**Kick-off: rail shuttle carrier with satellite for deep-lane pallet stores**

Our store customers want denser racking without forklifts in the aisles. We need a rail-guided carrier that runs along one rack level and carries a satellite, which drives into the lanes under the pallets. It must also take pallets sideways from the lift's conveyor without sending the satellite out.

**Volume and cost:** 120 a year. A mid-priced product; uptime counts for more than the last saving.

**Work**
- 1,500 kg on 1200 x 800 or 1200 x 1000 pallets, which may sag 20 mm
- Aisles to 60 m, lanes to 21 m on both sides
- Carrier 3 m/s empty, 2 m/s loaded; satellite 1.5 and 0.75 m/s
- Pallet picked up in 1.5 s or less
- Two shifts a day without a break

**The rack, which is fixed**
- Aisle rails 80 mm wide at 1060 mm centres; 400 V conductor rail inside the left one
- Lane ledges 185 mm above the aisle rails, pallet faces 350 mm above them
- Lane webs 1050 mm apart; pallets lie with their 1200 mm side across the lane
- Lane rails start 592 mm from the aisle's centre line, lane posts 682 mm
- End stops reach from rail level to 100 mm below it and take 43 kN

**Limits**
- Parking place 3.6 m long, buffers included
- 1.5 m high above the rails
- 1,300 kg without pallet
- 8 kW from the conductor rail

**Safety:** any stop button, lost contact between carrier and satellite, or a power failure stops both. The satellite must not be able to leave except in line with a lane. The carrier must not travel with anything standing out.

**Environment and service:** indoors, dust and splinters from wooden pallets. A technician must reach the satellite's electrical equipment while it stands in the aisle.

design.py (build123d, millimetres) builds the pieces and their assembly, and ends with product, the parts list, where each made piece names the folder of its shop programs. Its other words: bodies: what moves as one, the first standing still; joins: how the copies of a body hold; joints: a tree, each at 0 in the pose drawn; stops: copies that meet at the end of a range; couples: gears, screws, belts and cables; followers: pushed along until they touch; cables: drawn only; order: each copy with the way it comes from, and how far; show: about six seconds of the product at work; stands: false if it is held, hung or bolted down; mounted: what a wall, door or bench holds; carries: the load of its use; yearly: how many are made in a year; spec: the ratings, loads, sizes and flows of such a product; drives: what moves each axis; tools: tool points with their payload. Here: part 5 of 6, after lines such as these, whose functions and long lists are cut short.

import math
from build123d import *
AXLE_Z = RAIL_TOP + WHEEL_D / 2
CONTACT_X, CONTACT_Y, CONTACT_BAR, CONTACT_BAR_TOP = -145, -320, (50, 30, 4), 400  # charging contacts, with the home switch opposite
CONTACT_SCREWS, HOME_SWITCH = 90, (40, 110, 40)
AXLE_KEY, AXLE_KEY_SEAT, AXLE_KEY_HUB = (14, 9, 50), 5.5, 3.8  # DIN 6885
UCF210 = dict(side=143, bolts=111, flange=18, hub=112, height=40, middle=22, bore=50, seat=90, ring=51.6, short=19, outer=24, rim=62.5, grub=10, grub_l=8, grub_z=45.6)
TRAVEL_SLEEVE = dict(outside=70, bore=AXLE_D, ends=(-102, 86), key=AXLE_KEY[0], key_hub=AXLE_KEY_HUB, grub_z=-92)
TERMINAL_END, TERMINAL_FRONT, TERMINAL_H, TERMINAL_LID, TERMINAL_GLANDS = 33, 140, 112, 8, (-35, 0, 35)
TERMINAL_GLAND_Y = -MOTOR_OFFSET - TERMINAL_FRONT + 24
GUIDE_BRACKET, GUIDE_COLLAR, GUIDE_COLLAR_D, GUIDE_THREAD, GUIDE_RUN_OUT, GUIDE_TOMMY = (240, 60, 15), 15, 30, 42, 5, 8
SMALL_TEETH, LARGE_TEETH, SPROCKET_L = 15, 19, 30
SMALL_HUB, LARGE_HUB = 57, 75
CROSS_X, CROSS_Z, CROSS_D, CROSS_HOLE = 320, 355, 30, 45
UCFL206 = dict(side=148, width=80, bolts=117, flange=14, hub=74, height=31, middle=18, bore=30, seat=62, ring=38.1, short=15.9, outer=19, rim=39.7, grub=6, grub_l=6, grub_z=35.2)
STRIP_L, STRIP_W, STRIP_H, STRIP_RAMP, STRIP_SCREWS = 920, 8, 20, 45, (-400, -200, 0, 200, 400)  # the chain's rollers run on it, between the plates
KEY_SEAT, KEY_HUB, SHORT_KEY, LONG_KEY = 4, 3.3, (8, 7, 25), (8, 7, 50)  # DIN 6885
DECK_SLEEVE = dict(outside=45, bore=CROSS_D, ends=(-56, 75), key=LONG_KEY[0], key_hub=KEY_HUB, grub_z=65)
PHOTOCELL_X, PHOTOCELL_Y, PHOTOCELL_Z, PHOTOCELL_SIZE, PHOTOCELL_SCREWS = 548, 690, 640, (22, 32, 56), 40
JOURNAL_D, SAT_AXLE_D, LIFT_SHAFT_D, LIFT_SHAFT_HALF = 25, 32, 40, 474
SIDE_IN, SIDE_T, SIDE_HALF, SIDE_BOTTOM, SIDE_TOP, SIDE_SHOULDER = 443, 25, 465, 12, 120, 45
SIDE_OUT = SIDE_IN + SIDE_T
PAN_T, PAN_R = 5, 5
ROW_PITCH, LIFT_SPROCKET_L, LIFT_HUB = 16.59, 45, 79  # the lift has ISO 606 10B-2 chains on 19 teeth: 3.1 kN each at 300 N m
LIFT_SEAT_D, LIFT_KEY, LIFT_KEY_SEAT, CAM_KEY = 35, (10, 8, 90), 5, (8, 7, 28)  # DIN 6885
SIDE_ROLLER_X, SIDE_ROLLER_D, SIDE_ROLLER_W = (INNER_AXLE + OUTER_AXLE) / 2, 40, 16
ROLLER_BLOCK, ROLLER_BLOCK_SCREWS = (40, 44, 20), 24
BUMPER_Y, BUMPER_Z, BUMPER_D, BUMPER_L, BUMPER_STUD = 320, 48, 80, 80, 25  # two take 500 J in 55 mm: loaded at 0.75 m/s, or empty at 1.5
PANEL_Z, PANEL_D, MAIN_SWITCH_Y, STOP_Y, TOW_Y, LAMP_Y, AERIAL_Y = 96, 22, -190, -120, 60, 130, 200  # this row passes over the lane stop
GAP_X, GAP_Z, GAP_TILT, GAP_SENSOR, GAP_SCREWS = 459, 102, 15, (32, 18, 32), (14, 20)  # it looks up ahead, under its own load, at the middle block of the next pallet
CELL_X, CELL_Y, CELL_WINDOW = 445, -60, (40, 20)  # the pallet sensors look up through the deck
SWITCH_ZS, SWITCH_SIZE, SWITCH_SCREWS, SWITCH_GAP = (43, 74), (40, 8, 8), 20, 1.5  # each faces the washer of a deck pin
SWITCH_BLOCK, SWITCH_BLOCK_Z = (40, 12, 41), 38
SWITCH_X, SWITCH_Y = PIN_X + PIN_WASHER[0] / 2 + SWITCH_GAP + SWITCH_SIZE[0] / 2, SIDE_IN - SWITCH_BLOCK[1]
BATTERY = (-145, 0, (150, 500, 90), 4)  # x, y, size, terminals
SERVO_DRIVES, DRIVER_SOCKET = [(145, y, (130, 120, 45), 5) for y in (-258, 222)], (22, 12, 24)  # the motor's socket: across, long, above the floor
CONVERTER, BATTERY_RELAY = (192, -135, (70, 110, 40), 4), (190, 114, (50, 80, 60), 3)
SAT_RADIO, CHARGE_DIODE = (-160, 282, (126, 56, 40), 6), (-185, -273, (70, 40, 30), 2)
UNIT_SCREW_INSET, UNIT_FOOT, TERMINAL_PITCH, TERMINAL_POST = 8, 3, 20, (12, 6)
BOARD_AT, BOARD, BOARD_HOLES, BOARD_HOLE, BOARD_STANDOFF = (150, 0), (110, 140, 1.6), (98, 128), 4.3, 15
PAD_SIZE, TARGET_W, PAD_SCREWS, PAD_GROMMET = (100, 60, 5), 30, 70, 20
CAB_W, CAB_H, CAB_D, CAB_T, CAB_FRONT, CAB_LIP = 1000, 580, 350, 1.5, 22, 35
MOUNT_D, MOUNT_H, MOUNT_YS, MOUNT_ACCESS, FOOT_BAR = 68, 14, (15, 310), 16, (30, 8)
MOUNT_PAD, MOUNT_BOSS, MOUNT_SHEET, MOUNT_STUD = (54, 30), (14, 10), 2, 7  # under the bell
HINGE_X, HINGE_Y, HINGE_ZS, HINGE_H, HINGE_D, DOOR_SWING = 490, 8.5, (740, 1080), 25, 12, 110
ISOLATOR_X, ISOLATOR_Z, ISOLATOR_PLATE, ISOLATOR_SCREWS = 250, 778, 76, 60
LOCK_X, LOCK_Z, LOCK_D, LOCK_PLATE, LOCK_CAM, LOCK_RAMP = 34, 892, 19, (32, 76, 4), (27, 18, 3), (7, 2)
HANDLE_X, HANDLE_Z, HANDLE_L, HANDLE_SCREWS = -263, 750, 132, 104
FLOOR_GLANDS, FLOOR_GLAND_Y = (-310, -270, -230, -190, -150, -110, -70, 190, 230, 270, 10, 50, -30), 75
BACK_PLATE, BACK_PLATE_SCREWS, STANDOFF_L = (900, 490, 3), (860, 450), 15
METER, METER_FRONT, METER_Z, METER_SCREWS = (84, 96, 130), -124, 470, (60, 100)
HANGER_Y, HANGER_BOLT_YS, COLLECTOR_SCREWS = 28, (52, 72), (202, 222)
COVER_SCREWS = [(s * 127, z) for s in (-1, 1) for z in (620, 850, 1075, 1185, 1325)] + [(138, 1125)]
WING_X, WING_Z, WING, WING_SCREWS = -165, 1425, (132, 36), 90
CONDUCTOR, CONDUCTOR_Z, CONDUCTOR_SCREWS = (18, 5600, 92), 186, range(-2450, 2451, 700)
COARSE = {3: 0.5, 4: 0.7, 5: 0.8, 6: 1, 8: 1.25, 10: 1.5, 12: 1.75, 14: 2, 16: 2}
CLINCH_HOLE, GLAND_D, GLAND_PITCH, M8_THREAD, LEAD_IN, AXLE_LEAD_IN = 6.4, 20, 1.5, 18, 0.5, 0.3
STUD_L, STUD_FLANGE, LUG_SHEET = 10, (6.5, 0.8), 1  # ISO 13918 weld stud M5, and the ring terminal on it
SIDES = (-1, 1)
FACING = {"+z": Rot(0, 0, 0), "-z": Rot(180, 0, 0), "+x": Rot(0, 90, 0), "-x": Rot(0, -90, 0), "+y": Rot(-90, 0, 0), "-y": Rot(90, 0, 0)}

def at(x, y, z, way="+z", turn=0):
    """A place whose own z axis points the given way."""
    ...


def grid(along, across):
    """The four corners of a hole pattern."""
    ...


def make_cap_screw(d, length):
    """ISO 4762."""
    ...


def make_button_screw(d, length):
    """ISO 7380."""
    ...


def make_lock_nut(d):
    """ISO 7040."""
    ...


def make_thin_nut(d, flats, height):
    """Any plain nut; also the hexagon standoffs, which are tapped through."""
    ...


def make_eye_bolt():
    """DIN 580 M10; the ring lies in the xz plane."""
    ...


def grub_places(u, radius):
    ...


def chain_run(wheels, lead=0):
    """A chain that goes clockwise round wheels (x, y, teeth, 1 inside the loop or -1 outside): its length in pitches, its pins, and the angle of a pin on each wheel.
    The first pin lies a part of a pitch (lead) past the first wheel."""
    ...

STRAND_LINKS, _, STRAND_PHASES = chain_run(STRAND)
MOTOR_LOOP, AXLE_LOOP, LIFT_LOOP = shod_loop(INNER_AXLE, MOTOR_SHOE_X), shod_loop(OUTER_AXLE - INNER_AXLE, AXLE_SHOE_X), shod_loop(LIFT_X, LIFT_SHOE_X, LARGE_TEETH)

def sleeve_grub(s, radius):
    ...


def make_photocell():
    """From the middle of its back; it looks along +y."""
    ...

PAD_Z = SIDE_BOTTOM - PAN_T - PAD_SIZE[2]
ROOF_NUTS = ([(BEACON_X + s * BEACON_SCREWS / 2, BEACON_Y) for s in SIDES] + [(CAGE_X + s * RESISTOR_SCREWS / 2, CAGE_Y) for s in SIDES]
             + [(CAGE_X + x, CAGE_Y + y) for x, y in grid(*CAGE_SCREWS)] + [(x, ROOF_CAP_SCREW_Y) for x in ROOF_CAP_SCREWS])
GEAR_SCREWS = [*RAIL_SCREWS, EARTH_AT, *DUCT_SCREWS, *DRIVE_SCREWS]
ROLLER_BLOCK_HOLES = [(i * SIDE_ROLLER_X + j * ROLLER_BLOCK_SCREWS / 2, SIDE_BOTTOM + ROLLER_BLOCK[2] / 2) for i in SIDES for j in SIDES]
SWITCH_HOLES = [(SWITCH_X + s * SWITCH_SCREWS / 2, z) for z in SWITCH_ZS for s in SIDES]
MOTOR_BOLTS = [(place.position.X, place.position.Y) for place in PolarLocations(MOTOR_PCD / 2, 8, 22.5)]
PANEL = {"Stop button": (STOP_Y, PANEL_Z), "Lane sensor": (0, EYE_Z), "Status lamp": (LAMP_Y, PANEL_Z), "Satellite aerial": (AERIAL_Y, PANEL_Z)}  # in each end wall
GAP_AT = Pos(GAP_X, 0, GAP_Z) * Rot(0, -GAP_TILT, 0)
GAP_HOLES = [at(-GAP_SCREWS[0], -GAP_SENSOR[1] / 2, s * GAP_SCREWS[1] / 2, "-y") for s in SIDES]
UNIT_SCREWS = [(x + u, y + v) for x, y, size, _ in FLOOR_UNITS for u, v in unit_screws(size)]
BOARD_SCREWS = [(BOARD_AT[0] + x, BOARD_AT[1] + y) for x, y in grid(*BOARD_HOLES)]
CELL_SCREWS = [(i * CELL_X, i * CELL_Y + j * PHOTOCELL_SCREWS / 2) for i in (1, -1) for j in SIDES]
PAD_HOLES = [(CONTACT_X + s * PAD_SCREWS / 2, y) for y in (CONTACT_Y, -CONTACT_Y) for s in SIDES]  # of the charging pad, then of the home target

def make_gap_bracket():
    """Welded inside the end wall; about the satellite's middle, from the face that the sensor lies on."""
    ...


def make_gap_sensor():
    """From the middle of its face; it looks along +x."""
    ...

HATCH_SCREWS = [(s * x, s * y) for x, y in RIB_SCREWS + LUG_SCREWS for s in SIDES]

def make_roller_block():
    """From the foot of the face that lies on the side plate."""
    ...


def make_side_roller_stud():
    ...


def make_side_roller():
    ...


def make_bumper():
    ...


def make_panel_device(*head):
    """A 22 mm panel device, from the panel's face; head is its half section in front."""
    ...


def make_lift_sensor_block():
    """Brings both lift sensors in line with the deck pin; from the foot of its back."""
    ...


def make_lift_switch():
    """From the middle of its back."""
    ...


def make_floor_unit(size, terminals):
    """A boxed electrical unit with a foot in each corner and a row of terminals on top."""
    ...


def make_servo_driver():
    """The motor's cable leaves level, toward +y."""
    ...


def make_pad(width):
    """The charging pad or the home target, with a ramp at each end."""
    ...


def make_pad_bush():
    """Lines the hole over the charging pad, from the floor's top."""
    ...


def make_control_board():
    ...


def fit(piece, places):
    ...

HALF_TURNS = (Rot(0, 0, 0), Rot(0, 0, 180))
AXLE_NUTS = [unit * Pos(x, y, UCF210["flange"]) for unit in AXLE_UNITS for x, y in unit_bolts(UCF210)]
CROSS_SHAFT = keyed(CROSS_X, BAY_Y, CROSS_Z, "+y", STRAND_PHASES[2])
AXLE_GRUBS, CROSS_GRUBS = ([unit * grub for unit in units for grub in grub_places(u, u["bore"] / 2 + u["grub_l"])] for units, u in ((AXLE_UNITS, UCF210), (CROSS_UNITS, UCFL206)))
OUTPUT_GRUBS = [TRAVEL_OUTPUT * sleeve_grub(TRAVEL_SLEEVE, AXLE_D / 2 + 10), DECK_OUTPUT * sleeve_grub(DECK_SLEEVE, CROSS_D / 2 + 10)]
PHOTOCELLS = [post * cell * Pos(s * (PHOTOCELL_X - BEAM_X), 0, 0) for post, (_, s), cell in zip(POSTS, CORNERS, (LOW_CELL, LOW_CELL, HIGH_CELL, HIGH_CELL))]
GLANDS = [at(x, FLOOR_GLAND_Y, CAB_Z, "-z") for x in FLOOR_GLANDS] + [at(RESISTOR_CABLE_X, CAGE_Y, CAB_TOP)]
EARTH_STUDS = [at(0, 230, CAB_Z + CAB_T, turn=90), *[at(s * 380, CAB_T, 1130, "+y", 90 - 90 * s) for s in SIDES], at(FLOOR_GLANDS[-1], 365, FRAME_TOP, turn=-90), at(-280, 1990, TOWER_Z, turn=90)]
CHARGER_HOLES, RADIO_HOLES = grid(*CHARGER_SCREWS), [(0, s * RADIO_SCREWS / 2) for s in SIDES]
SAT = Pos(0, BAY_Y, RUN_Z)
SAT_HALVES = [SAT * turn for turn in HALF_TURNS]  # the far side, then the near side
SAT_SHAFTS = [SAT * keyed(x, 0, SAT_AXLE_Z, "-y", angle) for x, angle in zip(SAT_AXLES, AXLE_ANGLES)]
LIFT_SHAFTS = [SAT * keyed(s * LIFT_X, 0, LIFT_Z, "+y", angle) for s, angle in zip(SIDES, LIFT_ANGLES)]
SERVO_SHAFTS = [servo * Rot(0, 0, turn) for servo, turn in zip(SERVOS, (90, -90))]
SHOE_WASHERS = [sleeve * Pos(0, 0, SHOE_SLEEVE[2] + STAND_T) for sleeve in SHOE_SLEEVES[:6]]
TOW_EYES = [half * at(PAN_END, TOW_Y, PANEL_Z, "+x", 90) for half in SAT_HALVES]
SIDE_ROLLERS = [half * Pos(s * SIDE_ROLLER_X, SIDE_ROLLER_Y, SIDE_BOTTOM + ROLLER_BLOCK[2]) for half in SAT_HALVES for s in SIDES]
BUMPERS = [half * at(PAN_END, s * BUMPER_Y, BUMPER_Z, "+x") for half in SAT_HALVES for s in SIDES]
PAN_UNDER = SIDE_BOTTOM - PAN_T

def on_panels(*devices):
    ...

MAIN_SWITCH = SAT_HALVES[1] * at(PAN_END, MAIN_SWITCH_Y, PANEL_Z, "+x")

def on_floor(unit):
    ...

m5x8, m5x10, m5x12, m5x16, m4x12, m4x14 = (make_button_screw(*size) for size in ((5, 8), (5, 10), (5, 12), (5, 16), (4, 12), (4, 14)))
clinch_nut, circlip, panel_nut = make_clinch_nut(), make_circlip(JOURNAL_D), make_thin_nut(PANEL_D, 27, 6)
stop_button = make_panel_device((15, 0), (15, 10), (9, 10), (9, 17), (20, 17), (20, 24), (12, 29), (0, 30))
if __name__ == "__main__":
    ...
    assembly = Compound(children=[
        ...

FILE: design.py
        *fit(make_roller_block(), [half * Pos(s * SIDE_ROLLER_X, SIDE_OUT, SIDE_BOTTOM) for half in SAT_HALVES for s in SIDES]),  # Roller block
        *fit(make_cap_screw(6, 60), [half * at(x, SIDE_OUT + ROLLER_BLOCK[1], z, "+y") for half in SAT_HALVES for x, z in ROLLER_BLOCK_HOLES]),  # Roller block screw
        *fit(make_side_roller_stud(), SIDE_ROLLERS),  # Side roller stud
        *fit(make_side_roller(), SIDE_ROLLERS),  # Side roller
        *fit(make_bumper(), BUMPERS),  # Bumper
        *fit(make_lock_nut(12), [bumper * at(0, 0, -PAN_T, "-z") for bumper in BUMPERS]),  # Bumper nut
        *fit(make_eye_bolt(), TOW_EYES),  # Tow eye
        *fit(make_lock_nut(10), [eye * at(0, 0, -PAN_T, "-z") for eye in TOW_EYES]),  # Tow eye nut
        *fit(stop_button, on_panels("Stop button")),  # Stop button
        *fit(make_panel_device((14, 0), (14, 8), (10, 8), (10, 7), (0, 7)), on_panels("Lane sensor")),  # Lane sensor
        *fit(make_panel_device((14, 0), (14, 6), (9, 12), (0, 13)), on_panels("Status lamp")),  # Status lamp
        *fit(make_panel_device((20, 0), (20, 12), (16, 16), (0, 16)), on_panels("Satellite aerial")),  # Satellite aerial
        *fit(panel_nut, [place * at(0, 0, -PAN_T, "-z") for place in (*on_panels(*PANEL), MAIN_SWITCH)]),  # Panel nut
        MAIN_SWITCH * make_panel_device((15, 0), (15, 8), (9, 8), (9, 18), (0, 18)),  # Main switch-1
        *fit(make_photocell(), [half * at(CELL_X, CELL_Y, SIDE_BOTTOM, "+y", 180) for half in SAT_HALVES]),  # Pallet sensor
        *fit(m4x14, [SAT * at(x, y, PAN_UNDER, "-z") for x, y in CELL_SCREWS]),  # Pallet sensor screw
        *fit(make_gap_bracket(), [half * Pos(0, GAP_SENSOR[1] / 2, 0) for half in SAT_HALVES]),  # Gap bracket
        *fit(make_gap_sensor(), [half * GAP_AT for half in SAT_HALVES]),  # Gap sensor
        *fit(make_cap_screw(4, 25), [half * GAP_AT * hole for half in SAT_HALVES for hole in GAP_HOLES]),  # Gap sensor screw
        SAT * Pos(SWITCH_X, SIDE_IN, SWITCH_BLOCK_Z) * make_lift_sensor_block(),  # Lift sensor block-1
        *fit(make_lift_switch(), [SAT * Pos(SWITCH_X, SWITCH_Y, z) for z in SWITCH_ZS]),  # Lift sensor
        *fit(make_cap_screw(3, 25), [SAT * at(x, SWITCH_Y - SWITCH_SIZE[1], z, "-y") for x, z in SWITCH_HOLES]),  # Lift sensor screw
        on_floor(BATTERY) * make_floor_unit(*BATTERY[2:]),  # Battery-1
        *fit(make_servo_driver(), [on_floor(driver) * turn for driver, turn in zip(SERVO_DRIVES, HALF_TURNS)]),  # Servo driver
        on_floor(CONVERTER) * make_floor_unit(*CONVERTER[2:]),  # Converter-1
        on_floor(BATTERY_RELAY) * make_floor_unit(*BATTERY_RELAY[2:]),  # Battery contactor-1
        on_floor(SAT_RADIO) * make_floor_unit(*SAT_RADIO[2:]),  # Satellite radio-1
        on_floor(CHARGE_DIODE) * make_floor_unit(*CHARGE_DIODE[2:]),  # Charge diode-1
        *fit(m5x8, [SAT * Pos(x, y, SIDE_BOTTOM + UNIT_FOOT) for x, y in UNIT_SCREWS]),  # Unit screw
        SAT * Pos(CONTACT_X, CONTACT_Y, PAD_Z) * make_pad(PAD_SIZE[1]),  # Charging pad-1
        SAT * Pos(CONTACT_X, CONTACT_Y, SIDE_BOTTOM) * make_pad_bush(),  # Pad bush-1
        SAT * Pos(CONTACT_X, -CONTACT_Y, PAD_Z) * make_pad(TARGET_W),  # Home target-1
        *fit(m5x10, [SAT * Pos(x, y, SIDE_BOTTOM) for x, y in PAD_HOLES]),  # Pad screw
        *fit(make_thin_nut(4, 7, BOARD_STANDOFF), [SAT * Pos(x, y, SIDE_BOTTOM) for x, y in BOARD_SCREWS]),  # Board standoff
        *fit(make_button_screw(4, 10), [SAT * at(x, y, PAN_UNDER, "-z") for x, y in BOARD_SCREWS]),  # Board standoff screw
        SAT * Pos(*BOARD_AT, SIDE_BOTTOM + BOARD_STANDOFF) * make_control_board(),  # Control board-1
        *fit(make_button_screw(4, 8), [SAT * Pos(x, y, SIDE_BOTTOM + BOARD_STANDOFF + BOARD[2]) for x, y in BOARD_SCREWS]),  # Board screw
    ])


# ======== The product

GREY, LIGHT_GREY, BLACK, BLUE, ZINC = "#73787a paint", "#c9c7bd paint", "#1e1f1c paint", "#1c4aa8 paint", "zinc steel"
MOTOR_GREY, SILVER, STEEL = "#5b6269 paint", "#a2a6a8 paint", "bright steel"
S235, S355, DC01, DX51 = "mild steel S235", "structural steel S355", "steel DC01", "galvanised steel DX51D"
UP, DOWN, LEFT, RIGHT, FRONT, BACK = [0, 0, 1], [0, 0, -1], [-1, 0, 0], [1, 0, 0], [0, -1, 0], [0, 1, 0]


def copies(name, *numbers):
    """Names of copies: each number, or each (first, last) run."""
    return [f"{name}-{k}" for n in numbers for k in (range(n[0], n[1] + 1) if isinstance(n, tuple) else [n])]


def each(number, *names):
    return [f"{name}-{number}" for name in names]


def made(name, material, finish, **more):
    return {name: {"folder": name.lower().replace(" ", "_"), "material": material, "finish": finish, **more}}


def bought(name, sold_as, finish, material, grams, threads=(), **more):
    return {name: {"bought": sold_as, "finish": finish, "material": material, "grams": grams, **({"threads": list(threads)} if threads else {}), **more}}


def standard(size, *names):
    return {name: {"bought": size} for name in names}


def thread(d, place, length, male=False, pitch=None):
    """A thread that runs from a place, down its z axis."""
    return {"male": male, "d": d, "pitch": pitch or COARSE[d], "from": list(place.position), "to": list((place * Pos(0, 0, -length)).position)}


def parts_of(sold_as, *parts):
    return {name: entry for name_, *rest in parts for name, entry in bought(name_, sold_as, *rest).items()}


def grub_threads(u):
    return [thread(u["grub"], place, (u["rim"] - u["bore"]) / 2) for place in grub_places(u, u["rim"] / 2)]


def sleeve_thread(s):
    return [thread(8, sleeve_grub(s, s["outside"] / 2), (s["outside"] - s["bore"]) / 2)]


def sprocket_thread(bore, hub, length=SPROCKET_L):
    return [thread(6, at(hub / 2, 0, length / 2, "+x"), (hub - bore) / 2 - KEY_HUB)]


GLAND_THREAD = [thread(GLAND_D, Pos(), 8, True, GLAND_PITCH)]
PANEL_THREAD = [thread(PANEL_D, Pos(), 16, True, 1)]
SERVO_THREADS = [thread(6, at(x, y, 0), 16) for x, y in MOTOR_BOLTS]
GLAND = ("cable gland M20 x 1.5, nickel-plated brass", "chrome", "brass", 38, GLAND_THREAD)
PHOTOCELL = ("#b23a2c plastic", "ABS", 70, [thread(4, at(0, 0, s * PHOTOCELL_SCREWS / 2, "-y"), 11) for s in SIDES])
STOP_BUTTON = ("emergency stop button 22 mm, two contacts", "#c0281e plastic", "PA6", 60, PANEL_THREAD)
PANEL_NUT = ("panel nut M22 x 1", "black plastic", "PA6", 3, [thread(PANEL_D, Pos(0, 0, 6), 6, pitch=1)])
BAR_THREADS = [thread(6, at(0, s * CONTACT_SCREWS / 2, 0, "-z"), 14) for s in SIDES]
PAD_THREADS = [thread(5, at(s * PAD_SCREWS / 2, 0, PAD_SIZE[2]), PAD_SIZE[2]) for s in SIDES]
KEY = "parallel key DIN6885 A {} x {} x {}, steel C45"
CHAIN = "roller chain 10B-{} with straight plates, {} pitches"

pieces = {
    **made("Aisle rail", S355, BLUE), **made("Sleeper", S355, BLUE), **made("End stop", S355, BLUE), **made("Strike plate", S355, BLUE), **made("Plank divider", S355, BLUE),
    **made("Lane post", S355, BLUE), **made("Lane bearer", S355, BLUE), **made("Lane rail", S355, SILVER), **made("Lane stop", S355, SILVER),
    **made("Lane flare block", S355, BLUE, folder="flare_block"), **bought("Lane target", "coded target for the safety sensor", "#e6c21a plastic", "PBT", 35),
    **bought("Walkway plank", "perforated walkway plank 180 x 50 x 2 with return lips, galvanised", ZINC, "galvanised steel", 6000),
    **bought("Conductor rail", "conductor rail, 4 poles, 400 V 60 A", "#5f7d5c plastic", "PVC with copper bars", 9000),

    **made("Side beam", S355, GREY), **made("Bearing plate", S355, GREY), **made("Front channel", S235, GREY), **made("Rear channel", S235, GREY),
    **made("Near bay channel", S235, GREY), **made("Far bay channel", S235, GREY), **made("Bay flare block", S355, GREY, folder="flare_block"),
    **made("Cable tray", DC01, GREY), **bought("Frame grommet", "edge guard ring for a hole of 56 in plate 8", "black rubber", "rubber EPDM", 12),
    **made("Contact bar", S355, GREY), **made("Cabinet arm", S355, GREY), **made("Arm tie", S355, "#8f989c paint"), **made("Buffer pad", S355, GREY), **made("Buffer tube", S355, GREY), **made("Buffer plate", S355, GREY),
    **made("Rear deck", S235, GREY), **made("Torque lug", S355, GREY), **made("Guide bracket", S355, GREY),
    **made("Axle", "alloy steel 42CrMo4", STEEL), **made("Wheel core", "steel C45", "blackened steel"), **made("Wheel tread", "TPU", "#48603f plastic"),
    **bought("Wheel clamp", "self-centring locking assembly 50 x 80, shaft clamp with 8 screws M8, 1800 N m", STEEL, "steel C45", 1000),
    **made("Guide pin", "steel C45", ZINC), **made("Meter hanger", S235, ZINC), **made("Aim plate", S235, ZINC), **made("Collector hanger", S355, ZINC),
    **parts_of("four-bolt flange bearing UCF210, bore 50, locked by grub screws", ("Axle bearing housing", "#3d4a55 paint", "cast iron", 1670),
               ("Axle bearing outer ring", STEEL, "bearing steel 100Cr6", 429), ("Axle bearing inner ring", STEEL, "bearing steel 100Cr6", 400, grub_threads(UCF210))),
    **parts_of("three-phase geared motor 5.5 kW 400 V, 235 N m at 213 rpm, parallel-shaft helical gearbox 12.7:1, hollow shaft 50, brake 28 N m, encoder",
               ("Travel gearmotor", MOTOR_GREY, "cast iron", 71000, [thread(GLAND_D, at(TERMINAL_END, TERMINAL_GLAND_Y, z, "+x"), 12, pitch=GLAND_PITCH) for z in TERMINAL_GLANDS]),
               ("Travel output", STEEL, "steel", 2700, sleeve_thread(TRAVEL_SLEEVE))),
    **bought("Motor gland", *GLAND), **bought("Cabinet gland", *GLAND), **bought("Frame gland", *GLAND),
    **bought("Gland nut", "gland lock nut M20 x 1.5", "chrome", "brass", 6, [thread(GLAND_D, Pos(0, 0, 4), 4, pitch=GLAND_PITCH)]),
    **bought("Torque buffer", "torque arm buffer 40 x 13 x 24", "black rubber", "rubber NR", 28),
    **bought("Torque washer", "large washer ISO7093 M12", ZINC, "steel", 22),
    **{name: entry for key, size, grams in (("Gearbox key", AXLE_KEY, 46), ("Drive sprocket key", SHORT_KEY, 10), ("Worm key", LONG_KEY, 21), ("Sprocket key", LONG_KEY, 21), ("Lift sprocket key", LIFT_KEY, 55),
                                            ("Satellite wheel key", SHORT_KEY, 10), ("Eccentric key", CAM_KEY, 11)) for name, entry in bought(key, KEY.format(*size), STEEL, "steel C45", grams).items()},
    **parts_of("guide roller 100 x 35, bore 20, polyurethane on steel, with ball bearings", ("Guide roller", "#c4b23c plastic", "steel with polyurethane tread", 1150), ("Guide roller inner ring", STEEL, "bearing steel 100Cr6", 130)),
    **bought("Guide circlip", "shaft circlip DIN 471 20 x 1.2, groove 19 x 1.3", "blackened spring steel", "spring steel", 1.3, flexible=True),
    **parts_of("hydraulic buffer, stroke 350, front flange 110", ("Buffer", "#8a8c80 paint", "steel", 10500), ("Buffer rod", "#4a4c4c paint", "steel", 2400)),
    **bought("Overtravel sensor", "overtravel safety sensor 24 V, two channels", "#8d908c plastic", "PBT", 190), **bought("Junction block", "junction block, 8 ports M12, 24 V", "#e6c21a plastic", "PBT", 230),
    **bought("Lane switch", "coded safety sensor 24 V, two channels, range 12", "#e6c21a plastic", "PBT", 90),
    **parts_of("laser distance meter with optical data link, 24 V 8 W, 120 m", ("Distance meter", "#8b8f92 paint", "aluminium", 1900, [thread(5, at(x, 0, z, "+y"), 10) for x, z in grid(*METER_SCREWS)]),
               ("Meter window", "#b0403c plastic", "glass", 50)),
    **bought("Collector", "current collector, 4 poles with doubled sprung shoes, 400 V 60 A", "#3a3c36 plastic", "PA6 with carbon shoes", 900, [thread(5, at(0, 0, z - CONDUCTOR_Z, "-y"), 14) for z in COLLECTOR_SCREWS]),

    **made("Chain cheek", S235, GREY), **made("Strip bar", S235, GREY), **made("Wear strip", "steel C45", STEEL), **made("Bay rail", S235, ZINC), **made("Cross shaft", "steel C45", STEEL),
    **made("Idler spacer", "free-cutting steel 11SMnPb30", ZINC), **made("Chain guard", DC01, GREY), **made("Photocell post", S235, ZINC), **made("High photocell post", S235, ZINC), **made("Pallet guide", S235, ZINC),
    **parts_of("two-bolt flange bearing UCFL206, bore 30, locked by grub screws", ("Cross bearing housing", "#3d4a55 paint", "cast iron", 600),
               ("Cross bearing outer ring", STEEL, "bearing steel 100Cr6", 180), ("Cross bearing inner ring", STEEL, "bearing steel 100Cr6", 140, grub_threads(UCFL206))),
    **parts_of("three-phase geared motor 1.1 kW 400 V, 135 N m at 56 rpm, worm gearbox 50:1, hollow shaft 30, torque arm, brake 8 N m, encoder", ("Deck gearmotor", MOTOR_GREY, "aluminium", 21000), ("Deck output", STEEL, "steel", 880, sleeve_thread(DECK_SLEEVE))),
    **bought("Drive sprocket", "sprocket 10B-1, 19 teeth, bore 30, keyway 8", "steel", "steel C45", 1050, sprocket_thread(CROSS_D, LARGE_HUB)),
    **parts_of("idler sprocket 10B-1, 15 teeth, with ball bearing, bore 16", ("Idler sprocket", "steel", "steel C45", 290), ("Idler inner ring", STEEL, "bearing steel 100Cr6", 45)),
    **bought("Deck chain", CHAIN.format(1, round(STRAND_LINKS)), "grey steel", "steel", 2600),
    **bought("Photocell", "single-beam safety light barrier 24 V, sender or receiver", *PHOTOCELL), **bought("Pallet sensor", "photoelectric sensor 24 V", *PHOTOCELL),
    **bought("Charging brushes", "charging contact, 2 sprung brushes, 48 V 40 A", "#30302e plastic", "PA6 with copper-graphite brushes", 450, BAR_THREADS),
    **bought("Home switch", "coded safety sensor 24 V, two channels, range 12", "#e6c21a plastic", "PBT", 220, BAR_THREADS),

    **made("Cabinet shell", DC01, LIGHT_GREY), **made("Cabinet side", DC01, LIGHT_GREY), **made("Cabinet foot", S235, LIGHT_GREY), **made("Mullion", S235, ZINC),
    **made("Left door", DC01, LIGHT_GREY), **made("Right door", DC01, LIGHT_GREY), **made("Resistor cage", DX51, ZINC), **made("Mounting plate", DX51, ZINC),
    **made("Roof cap", DC01, LIGHT_GREY), **bought("Door gasket", "self-adhesive gasket frame 10 x 7, closed-cell EPDM foam", "black rubber", "foam", 25),
    **parts_of("bell anti-vibration mount 68 x 14, M8 stud and M8 thread, for 40 kg", ("Cabinet mount", ZINC, "steel", 75, [thread(8, Pos(0, 0, MOUNT_H + MOUNT_STUD), MOUNT_STUD, True)]),
               ("Mount rubber", "black rubber", "rubber NR", 18), ("Mount base", ZINC, "steel", 42, [thread(8, Pos(0, 0, MOUNT_BOSS[1]), MOUNT_BOSS[1])])),
    **bought("Hinge pin leaf", "weld-on lift-off hinge, frame half with pin 6", LIGHT_GREY, S235, 38), **bought("Hinge door leaf", "weld-on lift-off hinge, door half, bore 6", LIGHT_GREY, S235, 22),
    **parts_of("filter fan 204 x 204, 24 V 8 W, 105 m3/h", ("Fan grille", "#c2bcb0 plastic", "ABS", 260), ("Fan filter mat", "#8e8a80 plastic", "felt", 15), ("Fan", "black plastic", "PBT", 520)),
    **parts_of("outlet filter 204 x 204", ("Outlet grille", "#c2bcb0 plastic", "ABS", 260), ("Outlet filter mat", "#8e8a80 plastic", "felt", 15)),
    **bought("Door handle", "bow handle 132, two M5 inserts", "#6c6c66 plastic", "PA6", 45, [thread(5, at(0, 0, s * HANDLE_SCREWS / 2, "+y"), 11) for s in SIDES]),
    **parts_of("rotary isolator handle with detent, padlockable, plate 76", ("Isolator plate", "#e2b400 plastic", "PA6", 30), ("Isolator knob", "#b3241c plastic", "PA6", 70)),
    **bought("Isolator switch", "load break switch 3 poles 400 V 40 A", "#4c4e50 plastic", "PA6-GF30 V0", 240, [thread(4, at(x, y, 0), 6) for x, y in grid(ISOLATOR_SCREWS, ISOLATOR_SCREWS)]),
    **parts_of("quarter-turn cam lock with escutcheon and double-bit insert", ("Lock body", LIGHT_GREY, "zinc", 75, [thread(LOCK_D, Pos(), 18, True, 1)]),
               ("Lock insert", "black plastic", "zinc", 18, [thread(4, at(0, 0, -CAB_FRONT - 2.8, "-z"), 12)])),
    **bought("Lock nut", "lock body nut M19 x 1", ZINC, "steel", 6, [thread(LOCK_D, Pos(0, 0, 4), 4, pitch=1)]), **bought("Lock cam", "lock cam 27, ramped, square 6", ZINC, "steel", 15),
    **parts_of("signal tower 60, three LED tiers, 24 V 6 W", ("Signal tower base", "black plastic", "PA6", 160), ("White lamp", "#eef0f6 plastic", "PC", 60), ("Green lamp", "#25d68c plastic", "PC", 60),
               ("Top lamp", "#14351f plastic", "PC", 60), ("Signal tower cap", "black plastic", "PC", 20)),
    **bought("Braking resistor", "braking resistor 68 ohm 300 W with thermal cut-out", "aluminium", "aluminium", 800),
    **bought("Cage grommet", "cable grommet for a hole of 16 in sheet 1", "black rubber", "rubber EPDM", 1.2),
    **bought("Tower grommet", "cable grommet for a hole of 20 in sheet 2", "black rubber", "rubber EPDM", 1.8),
    **bought("Plate standoff", "brass hexagon spacer M6 x 15, tapped through", "brass", "brass", 7, [thread(6, Pos(0, 0, STANDOFF_L), STANDOFF_L)]),
    **bought("Mounting rail", "mounting rail EN 60715 35 x 7.5, 520 long", ZINC, "galvanised steel", 180), **bought("Wiring duct", "slotted wiring duct 36 x 50, 520 long", "#8a8f94 plastic", "PVC", 130),
    **bought("Travel inverter", "inverter 400 V 5.5 kW 12.5 A, with heat sink and fan, brake chopper, brake output and safe torque off", "#33363a plastic", "PC-ABS V0", 5700),
    **bought("Deck inverter", "inverter 400 V 1.1 kW 3.2 A, with brake output and safe torque off", "#33363a plastic", "PC-ABS V0", 2600),
    **bought("Mains filter", "mains filter 3 x 400 V 25 A", "aluminium", "aluminium", 1300), **bought("Earth terminal", "ring terminal M5 for 6 mm2", "tin", "copper", 3),
    **bought("Earth stud", "weld stud ISO 13918 PT M5 x 10", "copper", S235, 1.7, [thread(5, Pos(0, 0, STUD_FLANGE[1] + STUD_L), STUD_L, True)]), **bought("Earth lug", "ring terminal M5 for 6 mm2", "tin", "copper", 3),
    **bought("Main breaker", "circuit breaker 3 poles 400 V 16 A", "#dcdcd6 plastic", "PA6 V0", 360), **bought("Branch breaker", "circuit breaker 3 poles 400 V 6 A", "#dcdcd6 plastic", "PA6 V0", 360),
    **bought("Safety contactor", "safety contactor 400 V 25 A, coil 24 V", "#50555c plastic", "PA6 V0", 540),
    **bought("Safety relay", "safety relay 24 V, two channels, with reset input", "#e6c21a plastic", "PA6 V0", 190), **bought("Power supply", "power supply 400 V to 24 V 10 A", "aluminium", "aluminium", 950),
    **bought("Control breaker", "electronic circuit breaker 24 V, 8 channels of 2 A", "#dcdcd6 plastic", "PA6 V0", 420),
    **bought("Lane relay", "safety relay 24 V, two channels, on-delay 0.5 s", "#e6c21a plastic", "PA6 V0", 190),
    **bought("Controller", "programmable controller 24 V 12 W", "#3e4a54 plastic", "PC-ABS V0", 480), **bought("IO module", "input and output module 24 V, 12 channels", "#3e4a54 plastic", "PC-ABS V0", 190),
    **bought("Network hub", "industrial Ethernet hub, 8 ports, 24 V 4 W", "#46505a plastic", "PC-ABS V0", 380), **bought("Terminal strip", "terminal strip, 18 ways, 6 mm2", "#a4a8a8 plastic", "PA6 V0", 320),

    **made("Tower foot", S235, BLACK), **made("Tower shell", DC01, BLACK), **made("Tower flank", DC01, BLACK), **made("Tower head", DC01, BLACK), **made("Tower cap", DC01, BLACK), **made("Side duct", DC01, BLACK),
    **made("Tower cover", DC01, BLACK), **made("Gauge rod", S235, ZINC), **made("Gauge bar", "aluminium 6061-T6", "aluminium"),
    **made("Gauge block", "aluminium 6061-T6", "aluminium"), **made("Sensor strap", S235, ZINC),
    **bought("Charger", "battery charger 400 V to 48 V 20 A, with enable input", "aluminium", "aluminium", 7500, [thread(5, at(x, 0, z, "+y"), 12) for x, z in CHARGER_HOLES]),
    **bought("Radio", "safety radio base 24 V 5 W, two-channel stop input and output, two-channel enable input, Ethernet, aerial inside", "#d2d2cc plastic", "ASA", 420, [thread(5, at(x, 0, z, "+y"), 12) for x, z in RADIO_HOLES]),
    **bought("Tower stop button", *STOP_BUTTON), **bought("Tower panel nut", *PANEL_NUT), **bought("Cable clip", "rubber-lined P-clip 8 x 12, for M5", ZINC, "steel", 6),
    **bought("Height sensor", "load height sensor 24 V", "#2f5fae plastic", "ABS", 160, [thread(4, at(s * WING_SCREWS / 2, 0, 0, "-y"), 10) for s in SIDES]),

    **made("Side plate", S355, "blackened steel"), **made("Satellite pan", S235, GREY), **made("Satellite axle", "alloy steel 42CrMo4", STEEL), **made("Lift shaft", "alloy steel 42CrMo4", STEEL),
    **made("Satellite wheel", "steel C45", "blackened steel"), **made("Satellite tread", "TPU", "#48603f plastic"), **made("Satellite wheel cap", S235, ZINC),
    **made("Eccentric", "bearing steel 100Cr6", STEEL), **made("Eccentric spacer", "free-cutting steel 11SMnPb30", "blackened steel"), **made("Motor plate", S235, ZINC), **made("Motor block", S235, ZINC),
    **made("Lift motor block", S235, ZINC), **made("Slot block", "phosphor bronze", "bronze"), **made("Cover lug", S355, LIGHT_GREY), **made("Deck cover", "aluminium 5052-H32", "aluminium"),
    **made("Pin block", S235, "blackened steel"), **made("Deck pin", "alloy steel 42CrMo4", STEEL), **made("Deck beam", S355, LIGHT_GREY), **made("Deck rib", S355, LIGHT_GREY), **made("Lift deck", S355, LIGHT_GREY),
    **made("Grip strip", "rubber NBR", "black rubber"), **made("Roller block", S235, ZINC), **made("Control board", "FR4", "green plastic"), **made("Ring tyre", "steel C45", STEEL),
    **made("Low shoe stand", S235, GREY), **made("High shoe stand", S235, GREY), **made("Gap bracket", S235, GREY), **made("Chain shoe", "steel C45", "blackened steel"), **made("Lift shoe", "steel C45", "blackened steel"),
    **bought("Shoe sleeve", "spacer sleeve 15 x 8.4 x 8, steel", ZINC, "steel", 8), **bought("Deck pin washer", "thick washer DIN 6340 M8, 23 x 4", ZINC, "steel", 11),
    **parts_of("sealed spherical roller bearing BS2-2205-2RS, 25 x 52 x 23", ("Roller bearing outer ring", STEEL, "bearing steel 100Cr6", 130), ("Roller bearing inner ring", STEEL, "bearing steel 100Cr6", 120)),
    **bought("Sprocket", "sprocket 10B-1, 15 teeth, bore 25, keyway 8", "steel", "steel C45", 602, sprocket_thread(JOURNAL_D, SMALL_HUB)),
    **bought("Lift sprocket", "duplex sprocket 10B-2, 19 teeth, bore 35, keyway 10", "steel", "steel C45", 1620, sprocket_thread(LIFT_SEAT_D, LIFT_HUB, LIFT_SPROCKET_L)),
    **bought("Needle ring", "sealed needle roller bearing RNA4912UU, 68 x 85 x 25", STEEL, "bearing steel 100Cr6", 280),
    **{name: entry for clip in ("Axle circlip", "Eccentric circlip", "Lift shaft circlip") for name, entry in bought(clip, "shaft circlip DIN 471 25 x 1.2, groove 23.9 x 1.3", "blackened spring steel", "spring steel", 1.8, flexible=True).items()},
    **parts_of("servo gearmotor 48 V 1.3 kW, 79 N m at 150 rpm, 250 rpm at most, planetary gearbox 20:1, brake 4 N m, encoder", ("Satellite gearmotor", "#2c2e31 paint", "steel", 7600, SERVO_THREADS), ("Satellite output", STEEL, "steel", 450)),
    **parts_of("servo gearmotor 48 V 1 kW, 345 N m at 25 rpm, 40 rpm at most, planetary gearbox 120:1, shaft 35, brake 4 N m, absolute encoder", ("Lift gearmotor", "#2c2e31 paint", "steel", 11800, SERVO_THREADS), ("Lift output", STEEL, "steel", 1160)),
    **{name: entry for chain, loop, rows, grams in (("Motor chain", MOTOR_LOOP, 1, 780), ("Axle chain", AXLE_LOOP, 1, 610), ("Lift chain", LIFT_LOOP, 2, 2000))
       for name, entry in bought(chain, CHAIN.format(rows, round(chain_run(loop)[0])), "grey steel", "steel", grams).items()},
    **bought("Pin bush", "sintered bronze bush 20 x 24 x 20", "bronze", "sintered bronze", 19),
    **parts_of("crowned stud track roller 40 x 16, M12, with sealed needle bearing", ("Side roller stud", STEEL, "bearing steel 100Cr6", 58, [thread(12, Pos(), 18, True)]), ("Side roller", STEEL, "bearing steel 100Cr6", 112)),
    **bought("Bumper", "cellular polyurethane bumper 80 x 80 with stud M12", "black rubber", "polyurethane foam", 300, [thread(12, Pos(), BUMPER_STUD, True)]),
    **bought("Tow eye", "eye bolt DIN 580 M10", ZINC, "steel", 93, [thread(10, Pos(), 17, True)]), **bought("Gap sensor", "laser distance sensor 24 V, 2 m", "#b23a2c plastic", "ABS", 45),
    **bought("Stop button", *STOP_BUTTON), **bought("Lane sensor", "distance sensor 24 V, 8 m, barrel M22", "#7a2420 plastic", "PBT", 60, PANEL_THREAD),
    **bought("Status lamp", "pilot lamp 22 mm, LED 24 V", "#25d68c plastic", "PC", 25, PANEL_THREAD), **bought("Satellite aerial", "puck aerial 2.4 GHz, bush M22", "black plastic", "ASA", 50, PANEL_THREAD),
    **bought("Satellite radio", "safety radio 24 V 3 W, two-channel stop input and output, two-channel enable output, RS-485, two aerial sockets", "#e6c21a plastic", "PC-ABS V0", 260),
    **bought("Main switch", "panel switch 22 mm with thermal circuit breaker, 48 V 5 A", "black plastic", "PA6 V0", 45, PANEL_THREAD), **bought("Panel nut", *PANEL_NUT),
    **bought("Lift sensor", "inductive sensor 8 x 8 x 40, range 3, 24 V", "#d98a1e plastic", "zinc", 15), **made("Lift sensor block", "aluminium 6061-T6", "aluminium"),
    **bought("Battery", "lithium iron phosphate battery 48 V 20 Ah, with protection board, thermistor and 80 A fuse", "#24456e plastic", "ABS V0", 11000),
    **bought("Servo driver", "servo driver 48 V 35 A, 70 A peak, RS-485, brake output, safe torque off", "aluminium", "aluminium", 750),
    **bought("Converter", "DC converter 48 V to 24 V 4 A", "aluminium", "aluminium", 400),
    **bought("Battery contactor", "DC contactor 48 V 100 A, coil 24 V", "black plastic", "PBT-GF30 V0", 420),
    **bought("Charging pad", "charging contact pad, 2 poles, 48 V 40 A", "copper", "copper in PA6", 140, PAD_THREADS), **bought("Pad bush", "insulating bush for a hole of 20 in sheet 5", "black plastic", "PA6", 1.4),
    **bought("Charge diode", "ideal diode module 48 V 30 A, with a fuse of 25 A", "aluminium", "aluminium", 120), **bought("Home target", "coded target for the safety sensor", "#e6c21a plastic", "PBT", 20, PAD_THREADS),

    **bought("Board standoff", "brass hexagon spacer M4 x 15, tapped through", "brass", "brass", 4, [thread(4, Pos(0, 0, BOARD_STANDOFF), BOARD_STANDOFF)]),

    **standard("ISO4017 M8x16", "Tower bolt"), **standard("ISO4017 M10x16", "Pallet guide bolt, thread lock"), **standard("ISO4017 M10x20", "Cheek bolt, thread lock"), **standard("ISO4017 M10x25", "Buffer bolt"),
    **standard("ISO4017 M12x30", "Torque arm bolt"), **standard("ISO4017 M12x100", "Torque bolt"), **standard("ISO4017 M14x40", "Cross bearing bolt"), **standard("ISO4017 M14x60", "Axle bearing bolt"),
    **standard("ISO4017 M16x40", "Idler bolt"), **standard("ISO4017 M16x80", "Tensioner bolt"),
    **standard("ISO4762 M3x25", "Lift sensor screw"), **standard("ISO4762 M4x25", "Gap sensor screw"), **standard("ISO4762 M4x30", "Strip screw, thread lock"), **standard("ISO4762 M5x40", "Overtravel screw"), **standard("ISO4762 M6x25", "Gearmotor screw"),
    **standard("ISO4762 M6x40", "Brush screw", "Home switch screw"), **standard("ISO4762 M6x60", "Roller block screw"), **standard("ISO4762 M8x14", "Mount bolt"),
    **standard("ISO4762 M8x20", "Pan end screw, thread lock", "Satellite wheel screw, thread lock"), **standard("ISO4762 M8x25", "Shoe screw, thread lock"),
    **standard("ISO4762 M8x45", "Pin block screw", "Lift shoe screw, thread lock"), **standard("ISO4762 M8x150", "Motor block screw"), **standard("ISO4762 M8x180", "Lift motor block screw"),
    **standard("ISO7380 M4x8", "Board screw"), **standard("ISO7380 M4x10", "Lock screw", "Board standoff screw"), **standard("ISO7380 M4x12", "Isolator screw", "Height sensor screw"),
    **standard("ISO7380 M4x14", "Photocell screw", "Pallet sensor screw"),
    **standard("ISO7380 M4x25", "Conductor screw"), **standard("ISO7380 M5x8", "Mullion screw, thread lock", "Resistor screw, thread lock", "Cage screw, thread lock", "Roof cap screw, thread lock", "Gear screw", "Cover screw", "Clip screw", "Unit screw"),
    **standard("ISO7380 M5x10", "Guard screw, thread lock", "Handle screw", "Charger screw", "Radio screw", "Strap screw", "Pad screw", "Hanger screw, thread lock", "Lane target screw, thread lock"),
    **standard("ISO7380 M5x12", "Signal tower screw", "Gauge screw, thread lock"), **standard("ISO7380 M5x16", "Collector screw", "Meter screw", "Lane switch screw, thread lock"), **standard("ISO7380 M5x25", "Junction screw"), **standard("ISO7380 M6x8", "Standoff screw"),
    **standard("ISO7380 M6x10", "Plate screw"), **standard("ISO7380 M6x12", "Post screw, thread lock"), **standard("ISO7380 M6x16", "Meter hanger screw, thread lock"), **standard("ISO7380 M8x16", "Deck pin screw, thread lock"),
    **standard("ISO10642 M5x12", "Bay rail screw, thread lock"), **standard("ISO10642 M5x16", "Pan floor screw, thread lock", "Deck cover screw"), **standard("ISO4026 M4x5", "Gauge rod screw, thread lock"),
    **standard("ISO4026 M6x6", "Cross grub screw"), **standard("ISO4026 M8x10", "Output grub screw"), **standard("ISO4026 M10x8", "Axle grub screw"), **standard("ISO4026 M6x12", "Drive sprocket screw", "Sprocket screw", "Lift sprocket screw"),
    **standard("ISO4026 M6x40", "Aim stud, thread lock"), **standard("ISO4032 M6", "Aim nut"),
    **standard("ISO7040 M5", "Earth nut"), **standard("ISO7040 M10", "Tow eye nut"), **standard("ISO7040 M12", "Bumper nut", "Torque nut"), **standard("ISO7040 M14", "Axle bearing nut"),
    **standard("ISO7040 M16", "Guide nut", "Tensioner nut"), **standard("ISO7089 M8", "Shoe washer"), **standard("ISO7089 M16", "Guide washer", "Tensioner washer"),
    **standard("CLINCH M5", "Cabinet clinch nut", "Gear clinch nut", "Tower clinch nut", "Cover clinch nut", "Clip clinch nut"),
}
pieces["Guide pin"]["threads"] = [thread(16, Pos(0, 0, GUIDE_COLLAR + GUIDE_THREAD), GUIDE_THREAD - GUIDE_RUN_OUT, True)]

# ---- Order of assembly


def put(names, way=None, travel=100, **more):
    return {"put": [names] if isinstance(names, str) else names, **({"from": way, "travel": travel} if way else {}), **more}


def group(name, steps, way=None, travel=100, **more):
    """Built aside, then put in."""
    return [{"group": name, "steps": steps}, put("@" + name, way, travel, **more)]


def along(*moves):
    """A way in that turns corners: each move is a direction and a distance, from the piece's place outward."""
    return [[round(v * distance, 3) for v in way] for way, distance in moves]


def toward(place):
    """The way that a place's z axis points."""
    return [round(v, 4) for v in (place * Pos(0, 0, 1)).position - place.position]


def keyway_side(place):
    return toward(place * FACING["+x"])


def run_of(number, count):
    """The copies that belong to one of several like sets."""
    return (count * (number - 1) + 1, count * number)


ACROSS, ALONG = (LEFT, RIGHT), (FRONT, BACK)
CORNER_OUT = (LEFT, RIGHT, RIGHT, LEFT)
SAT_OUT = (BACK, FRONT)
SPROCKETS_ON = {"Sprocket": ((1,), (2, 3), (4, 5), (6,), (7, 8)), "Lift sprocket": ((1,), (2,), (3, 4))}  # on each shaft, and last on the gearmotor


def axle_unit(n):
    return each(n, "Axle bearing housing", "Axle bearing outer ring", "Axle bearing inner ring")


def cross_unit(n):
    return each(n, "Cross bearing housing", "Cross bearing outer ring", "Cross bearing inner ring")


def idler(n):
    return each(n, "Idler sprocket", "Idler inner ring")


def sprocket_steps(name, n, shaft):
    return [put(f"{name} key-{n}", keyway_side(shaft), 30),
            *[step for k in SPROCKETS_ON[name][n - 1] for step in (put(f"{name}-{k}", toward(shaft), 200), put(f"{name} screw-{k}", keyway_side(shaft), 30))]]


TRAVEL_SPROCKET_STEPS, LIFT_SPROCKET_STEPS = sprocket_steps("Sprocket", 5, SERVO_SHAFTS[0]), sprocket_steps("Lift sprocket", 3, SERVO_SHAFTS[1])


def earth_steps(n):
    return [put(f"Earth {name}-{n}", toward(EARTH_STUDS[n - 1]), 20) for name in ("stud", "lug", "nut")]


frame_steps = [
    put("Side beam-1"), put(["Bearing plate-1", "Bearing plate-4"], RIGHT), put(["Front channel-1", "Rear channel-1"], RIGHT), put("Near bay channel-1", RIGHT), put(["Contact bar-1", "Cable tray-1"], BACK), put("Far bay channel-1", BACK, 60),
    put(["Bearing plate-2", "Bearing plate-3"], RIGHT), put("Side beam-2", RIGHT), put("Torque lug-1", FRONT), put("Torque lug-2", LEFT), put(copies("Guide bracket", 1, 2), DOWN), put(copies("Bay flare block", (1, 4)), UP),
    put(copies("Buffer pad", 1, 2), DOWN), put(copies("Buffer tube", 1, 2), DOWN), put("Buffer plate-1", FRONT), put("Buffer plate-2", BACK), put(copies("Cabinet arm", 1, 2), UP), put("Arm tie-1", UP), put("Rear deck-1", UP), *earth_steps(4)]


meter_steps = [
    put("Aim plate-1"), put(each(1, "Distance meter", "Meter window"), FRONT), put(copies("Meter screw", (1, 4)), BACK, 20), put(copies("Aim stud, thread lock", (1, 3)), BACK, 45), put(copies("Aim nut", (1, 3)), BACK, 30)]


running_gear_steps = [
    *[step for n, out in enumerate(ACROSS * 2, 1) for step in (
        *group(f"guide {n}", [put(f"Guide pin-{n}"), put(each(n, "Guide roller", "Guide roller inner ring"), DOWN, 50), put(f"Guide circlip-{n}", DOWN, 10)], DOWN),
        *[put(f"{name}-{n}", path=along((UP, 45), (out, 70), (DOWN, 200))) for name in ("Guide washer", "Guide nut")])],
    *group("drive axle", [put("Axle-1"), put("Gearbox key-1", UP, 30), put(["Travel gearmotor-1", "Travel output-1"], RIGHT, 350), put("Output grub screw-1", toward(OUTPUT_GRUBS[0]), 20),
                          put(copies("Motor gland", (1, 3)), RIGHT, 12), *[put(axle_unit(n), CORNER_OUT[n - 1], 200) for n in (1, 2)]], FRONT, 500),
    *group("idle axle", [put("Axle-2"), *[put(axle_unit(n), CORNER_OUT[n - 1], 200) for n in (3, 4)]], BACK, 500),
    *[put(copies("Axle bearing bolt", run_of(n, 4)), out, 70) for n, out in enumerate(CORNER_OUT, 1)],
    *[put(f"Axle bearing nut-{n}", path=along((toward(nut), 24), (UP if nut.position.Z > AXLE_Z else DOWN, 25), (ALONG[n > 8], 400))) for n, nut in enumerate(AXLE_NUTS, 1)],
    *[put(f"Axle grub screw-{n}", path=along((toward(grub), 50), (ALONG[n > 4], 400))) for n, grub in enumerate(AXLE_GRUBS, 1)],  # only now, with the housings bolted and the axle centred
    put("Torque buffer-1", LEFT, 60), put("Torque bolt-1", DOWN, 160), *[put(name, UP) for name in ("Torque buffer-2", "Torque washer-1", "Torque nut-1")],
    *[step for n, way in enumerate(CORNER_OUT, 1) for step in group(f"wheel {n}", [put(f"Wheel core-{n}"), put(f"Wheel tread-{n}", way), put(f"Wheel clamp-{n}", way)], way)],
    *[step for n, way in enumerate(ALONG, 1) for step in (put(each(n, "Buffer", "Buffer rod"), way, 500), put(copies("Buffer bolt", run_of(n, 4)), way, 40),
                                                          put(f"Overtravel sensor-{n}", way), put(copies("Overtravel screw", run_of(n, 2)), way, 50))],
    put("Meter hanger-1", FRONT), put(copies("Meter hanger screw, thread lock", (1, 4)), DOWN, 20), *group("meter", meter_steps, FRONT), put(copies("Aim nut", (4, 6)), BACK, 30),
    put("Collector hanger-1", path=along((RIGHT, 25), (DOWN, 320))), put(copies("Hanger screw, thread lock", (1, 4)), DOWN, 20)]

conveyor_steps = [
    put("Frame grommet-1", FRONT, 15), put(copies("Frame grommet", 2, 3), BACK, 15), put(copies("Frame gland", 1, 2), FRONT, 30),
    *[put(names, inward, 130) for n, inward in enumerate(SAT_OUT, 1) for names in (f"Junction block-{n}", copies("Junction screw", run_of(n, 2)))],
    *[put(names, out, 30) for n, out in enumerate(ACROSS, 1) for names in (f"Lane switch-{n}", copies("Lane switch screw, thread lock", run_of(n, 2)))],
    *[step for n, (out, inward) in enumerate(zip(ALONG, SAT_OUT), 1) for step in (
        *group(f"cheek {n}", [put(f"Chain cheek-{n}"), put(f"Strip bar-{n}", out), put(f"Wear strip-{n}", UP, 30), put(copies("Strip screw, thread lock", run_of(n, len(STRIP_SCREWS))), DOWN, 35)], UP, 320),
        put(copies("Cheek bolt, thread lock", run_of(n, 4)), path=along((inward, 140), (DOWN, 200))),
        put(cross_unit(n), inward, 120), put(copies("Cross bearing bolt", run_of(n, 2)), inward, 140), put(f"Bay rail-{n}", path=along((inward, 15), (UP, 200))), put(copies("Bay rail screw, thread lock", run_of(n, 4)), UP, 30))],
    put(["Deck gearmotor-1", "Deck output-1"], path=along((FRONT, 200), (UP, 450))), put("Cross shaft-1", BACK, 1800),
    put("Worm key-1", keyway_side(CROSS_SHAFT), 30, aside={"Deck gearmotor-1": [0, -130, 0], "Deck output-1": [0, -130, 0]}), put("Torque arm bolt-1", FRONT, 40),
    put("Output grub screw-2", toward(OUTPUT_GRUBS[1]), 20), *[put(f"Cross grub screw-{n}", path=along((toward(grub), 20), (SAT_OUT[n > 2], 75))) for n, grub in enumerate(CROSS_GRUBS, 1)],
    *[put(f"Drive sprocket key-{n}", keyway_side(CROSS_SHAFT), 20) for n in (1, 2)],
    *[step for n, out in enumerate(ALONG, 1) for step in (
        put(f"Drive sprocket-{n}", out, 40), put(f"Drive sprocket screw-{n}", keyway_side(CROSS_SHAFT), 20),
        *[put(names, out, 20) for k in (3 * n - 2, 3 * n - 1) for names in (f"Idler spacer-{k}", idler(k))], put(copies("Idler bolt", run_of(n, 2)), out, 45),
        *group(f"tensioner {n}", [put(f"Tensioner bolt-{n}"), put(idler(3 * n), SAT_OUT[n - 1]), put(f"Idler spacer-{3 * n}", SAT_OUT[n - 1])], path=along((out, 62), (DOWN, 200))),
        *[put(f"{name}-{n}", path=along((SAT_OUT[n - 1], 50), (UP, 30), (SAT_OUT[n - 1], 65), (UP, 200))) for name in ("Tensioner washer", "Tensioner nut")],
        put(f"Deck chain-{n}", in_place="threaded"), put(f"Chain guard-{n}", UP, 320), put(copies("Guard screw, thread lock", run_of(n, 4)), out, 15))],
    *[step for n, (post, cell) in enumerate(zip([*copies("Photocell post", 1, 2), *copies("High photocell post", 1, 2)], PHOTOCELLS), 1) for step in group(f"photocell {n}", [
        put(post), put(f"Photocell-{n}", toward(cell * FACING["+y"]), 30), put(copies("Photocell screw", run_of(n, 2)), toward(cell * FACING["-y"]), 20)], UP, 300)],
    put(copies("Post screw, thread lock", (1, 8)), UP, 20), put(each(1, "Charging brushes", "Home switch"), UP), put([*copies("Brush screw", 1, 2), *copies("Home switch screw", 1, 2)], DOWN, 50),
    put(copies("Pallet guide", 1, 2), UP, 150), put(copies("Pallet guide bolt, thread lock", (1, 8)), UP, 25)]

RAIL_MODULES = ["Main breaker-1", *copies("Branch breaker", 1, 2), *copies("Safety contactor", 1, 2), *copies("Safety relay", 1, 2), *each(1, "Power supply", "Control breaker", "Controller", "Network hub", "Lane relay"), *copies("IO module", (1, 3)), *copies("Terminal strip", (1, 3))]
CABINET_NUTS = copies("Cabinet clinch nut", (1, len(ROOF_NUTS) + 2))
SIGNAL_TOWER = each(1, "Signal tower base", "White lamp", "Green lamp", "Top lamp", "Signal tower cap")
left_door_steps = [
    put("Left door-1"), put(copies("Hinge door leaf", 1, 2), BACK, 30), put(each(1, "Fan grille", "Fan filter mat", "Fan"), FRONT), put("Door handle-1", FRONT, 30), put(copies("Handle screw", 1, 2), BACK, 20),
    *earth_steps(2), put("Door gasket-1", BACK, 30)]
right_door_steps = [
    put("Right door-1"), put(copies("Hinge door leaf", 3, 4), BACK, 30), put(each(1, "Outlet grille", "Outlet filter mat"), FRONT, 40), put("Isolator switch-1", BACK, 30),
    put("Isolator plate-1", FRONT, 30), put(copies("Isolator screw", (1, 4)), FRONT, 20), put("Isolator knob-1", FRONT, 40),
    put(each(1, "Lock body", "Lock insert"), FRONT, 40), put("Lock nut-1", BACK, 30), put("Lock cam-1", BACK, 20), put("Lock screw-1", BACK, 20), *earth_steps(3), put("Door gasket-2", BACK, 30)]
cabinet_steps = [
    put("Cabinet shell-1"), put(CABINET_NUTS[:-2], DOWN, 45), put(CABINET_NUTS[-2:], BACK, 10),
    put("Cabinet side-1", LEFT), put("Cabinet side-2", RIGHT), put(copies("Cabinet foot", 1, 2), DOWN), put(copies("Hinge pin leaf", (1, 4)), FRONT, 30),
    *[put(each(n, "Cabinet mount", "Mount rubber", "Mount base"), DOWN, 30) for n in (1, 2, 3, 4)], *earth_steps(1),
    put(copies("Cabinet gland", (1, len(FLOOR_GLANDS))), DOWN, 30), put(copies("Gland nut", (1, len(FLOOR_GLANDS))), UP, 45), put(f"Cabinet gland-{len(GLANDS)}", UP, 30), put(f"Gland nut-{len(GLANDS)}", DOWN, 45),
    put(copies("Plate standoff", (1, 4)), FRONT, 30), put(copies("Standoff screw", (1, 4)), BACK, 20),
    *group("switchgear", [put("Mounting plate-1"), put(copies("Gear clinch nut", (1, len(GEAR_SCREWS))), BACK, 10),
                          put([*copies("Mounting rail", (1, 3)), *copies("Wiring duct", 1, 2), *each(1, "Travel inverter", "Deck inverter", "Mains filter", "Earth terminal")], FRONT),
                          put(copies("Gear screw", (1, len(GEAR_SCREWS))), FRONT, 20), put(RAIL_MODULES, FRONT, 30)], FRONT, 400),
    put(copies("Plate screw", (1, 4)), FRONT, 20), put("Mullion-1", FRONT, 30), put(copies("Mullion screw, thread lock", 1, 2), FRONT, 20),
    put(SIGNAL_TOWER, UP), put(copies("Signal tower screw", 1, 2), UP, 15), put("Braking resistor-1", UP), put(copies("Resistor screw, thread lock", 1, 2), UP, 15), put("Resistor cage-1", UP), put("Cage grommet-1", LEFT, 10), put(copies("Cage screw, thread lock", (1, 4)), UP, 15),
    *group("left door", left_door_steps, path=along((UP, HINGE_H - 4), (FRONT, 120))), *group("right door", right_door_steps, path=along((UP, HINGE_H - 4), (RIGHT, 10), (FRONT, 120))),
    put("Roof cap-1", UP, 30), put(copies("Roof cap screw, thread lock", (1, 4)), UP, 15)]

SHELL_NUTS, FLANK_NUTS = ([f"Cover clinch nut-{n}" for n, (x, _) in enumerate(COVER_SCREWS, 1) if side * x > 0] for side in SIDES)
tower_steps = [
    put("Tower foot-1"), *group("tower shell", [put("Tower shell-1"), put(SHELL_NUTS, BACK, 40)], UP), *group("tower flank", [put("Tower flank-1"), put(FLANK_NUTS, BACK, 40), put("Clip clinch nut-1", LEFT, 10)], RIGHT),
    put("Side duct-1", RIGHT), put("Tower head-1", FRONT),
    *group("tower cap", [put("Tower cap-1"), put(copies("Tower clinch nut", 1, 2), DOWN, 10)], UP, 30),
    put("Tower grommet-1", LEFT, 10), put("Frame grommet-4", UP, 15), *earth_steps(5),
    put("Charger-1", FRONT, 320), put(copies("Charger screw", (1, 4)), BACK, 20), put("Radio-1", BACK), put(copies("Radio screw", 1, 2), FRONT, 320),
    put("Tower stop button-1", BACK, 50), put("Tower panel nut-1", FRONT, 320), put("Cable clip-1", RIGHT, 20), put("Clip screw-1", RIGHT, 20),
    *group("tower cover", [put("Tower cover-1"), put(each(1, "Gauge bar", "Gauge block"), FRONT, 30), put(copies("Gauge screw, thread lock", (1, 4)), BACK, 15),
                           put("Gauge rod-1", UP, 720), put(copies("Gauge rod screw, thread lock", 1, 2), FRONT, 15)], FRONT),
    put(copies("Cover screw", (1, len(COVER_SCREWS))), FRONT, 15),
    *group("height sensor", [put("Sensor strap-1"), put("Height sensor-1", DOWN, 100), put(copies("Height sensor screw", 1, 2), FRONT, 20)], UP, 120), put(copies("Strap screw", 1, 2), UP, 20)]

carrier_steps = [
    *frame_steps, *conveyor_steps, *group("cabinet", cabinet_steps, UP), put(copies("Mount bolt", (1, 4)), DOWN, 70),
    *running_gear_steps, *group("tower", tower_steps, UP), put(copies("Tower bolt", (1, 4)), UP, 25)]


def roller_bearing(n):
    return each(n, "Roller bearing outer ring", "Roller bearing inner ring")


def axle_steps(n):
    return [put(f"Satellite axle-{n}"), *sprocket_steps("Sprocket", n, SAT_SHAFTS[n - 1]),
            *[put(names, out, 70) for k, out in enumerate(ALONG, 2 * n - 1) for names in (f"Axle circlip-{k}", roller_bearing(k))]]


def lift_shaft_steps(n):
    return [put(f"Lift shaft-{n}"), *sprocket_steps("Lift sprocket", n, LIFT_SHAFTS[n - 1]), put(f"Eccentric circlip-{n}", FRONT, 70), *[step for k, out in enumerate(ALONG, 2 * n - 1) for step in (
        put(f"Eccentric key-{k}", keyway_side(LIFT_SHAFTS[n - 1]), 20), put(f"Eccentric-{k}", out, 70),
        *group(f"ring {k}", [put(f"Ring tyre-{k}"), put(f"Needle ring-{k}", out, 30)], out, 70), *[put(names, out, 40) for names in (f"Eccentric spacer-{k}", roller_bearing(k + 8), f"Lift shaft circlip-{k}")])]]


def gearmotor_steps(n, name):
    return [put(each(1, f"{name} gearmotor", f"{name} output")), put(f"Motor plate-{n}", ALONG[n - 1]), put(copies("Gearmotor screw", run_of(n, len(MOTOR_BOLTS))), ALONG[n - 1], 30)]


deck_steps = [
    put("Lift deck-1"), put(copies("Deck beam", 1, 2), DOWN), put(copies("Deck rib", 1, 2), DOWN), put(copies("Cover lug", (1, 4)), DOWN), put(copies("Deck pin", 1, 2), UP, 120), put(copies("Grip strip", 1, 2), UP, 20),
    *group("deck guide", [put("Pin block-1"), put("Pin bush-1", UP, 40)], DOWN, 80), put("Slot block-1", DOWN, 80),
    put(copies("Deck pin washer", 1, 2), DOWN, 20), put(copies("Deck pin screw, thread lock", 1, 2), DOWN, 25)]
cover_steps = [put("Deck cover-1", UP, 50), put(copies("Deck cover screw", (1, len(HATCH_SCREWS))), UP, 25)]
STAND_COPIES = [*copies("Low shoe stand", (1, 4)), *copies("High shoe stand", 1, 2)]
SHOE_SCREWS = [*copies("Shoe screw, thread lock", (1, 4)), *copies("Lift shoe screw, thread lock", 1, 2)]
pan_steps = [
    put("Satellite pan-1"), put([*STAND_COPIES, *copies("Gap bracket", 1, 2)], UP, 130), put(copies("Pallet sensor", 1, 2), UP, 60), put(copies("Pallet sensor screw", (1, 4)), DOWN, 20),
    put(copies("Shoe sleeve", (1, 6)), UP, 130), put(copies("Lift shoe", 1, 2), UP, 130), put(copies("Shoe sleeve", 7, 8), UP, 130), put(copies("Chain shoe", (1, 6)), UP, 130),
    *[put(name, toward(washer), 50) for n, (screw, washer) in enumerate(zip(SHOE_SCREWS, SHOE_WASHERS), 1) for name in (f"Shoe washer-{n}", screw)],
    *[step for n, (out, inward) in enumerate(((RIGHT, LEFT), (LEFT, RIGHT)), 1) for step in (put(f"Lane sensor-{n}", out, 50), put(f"Panel nut-{n + 2}", inward, 42))]]
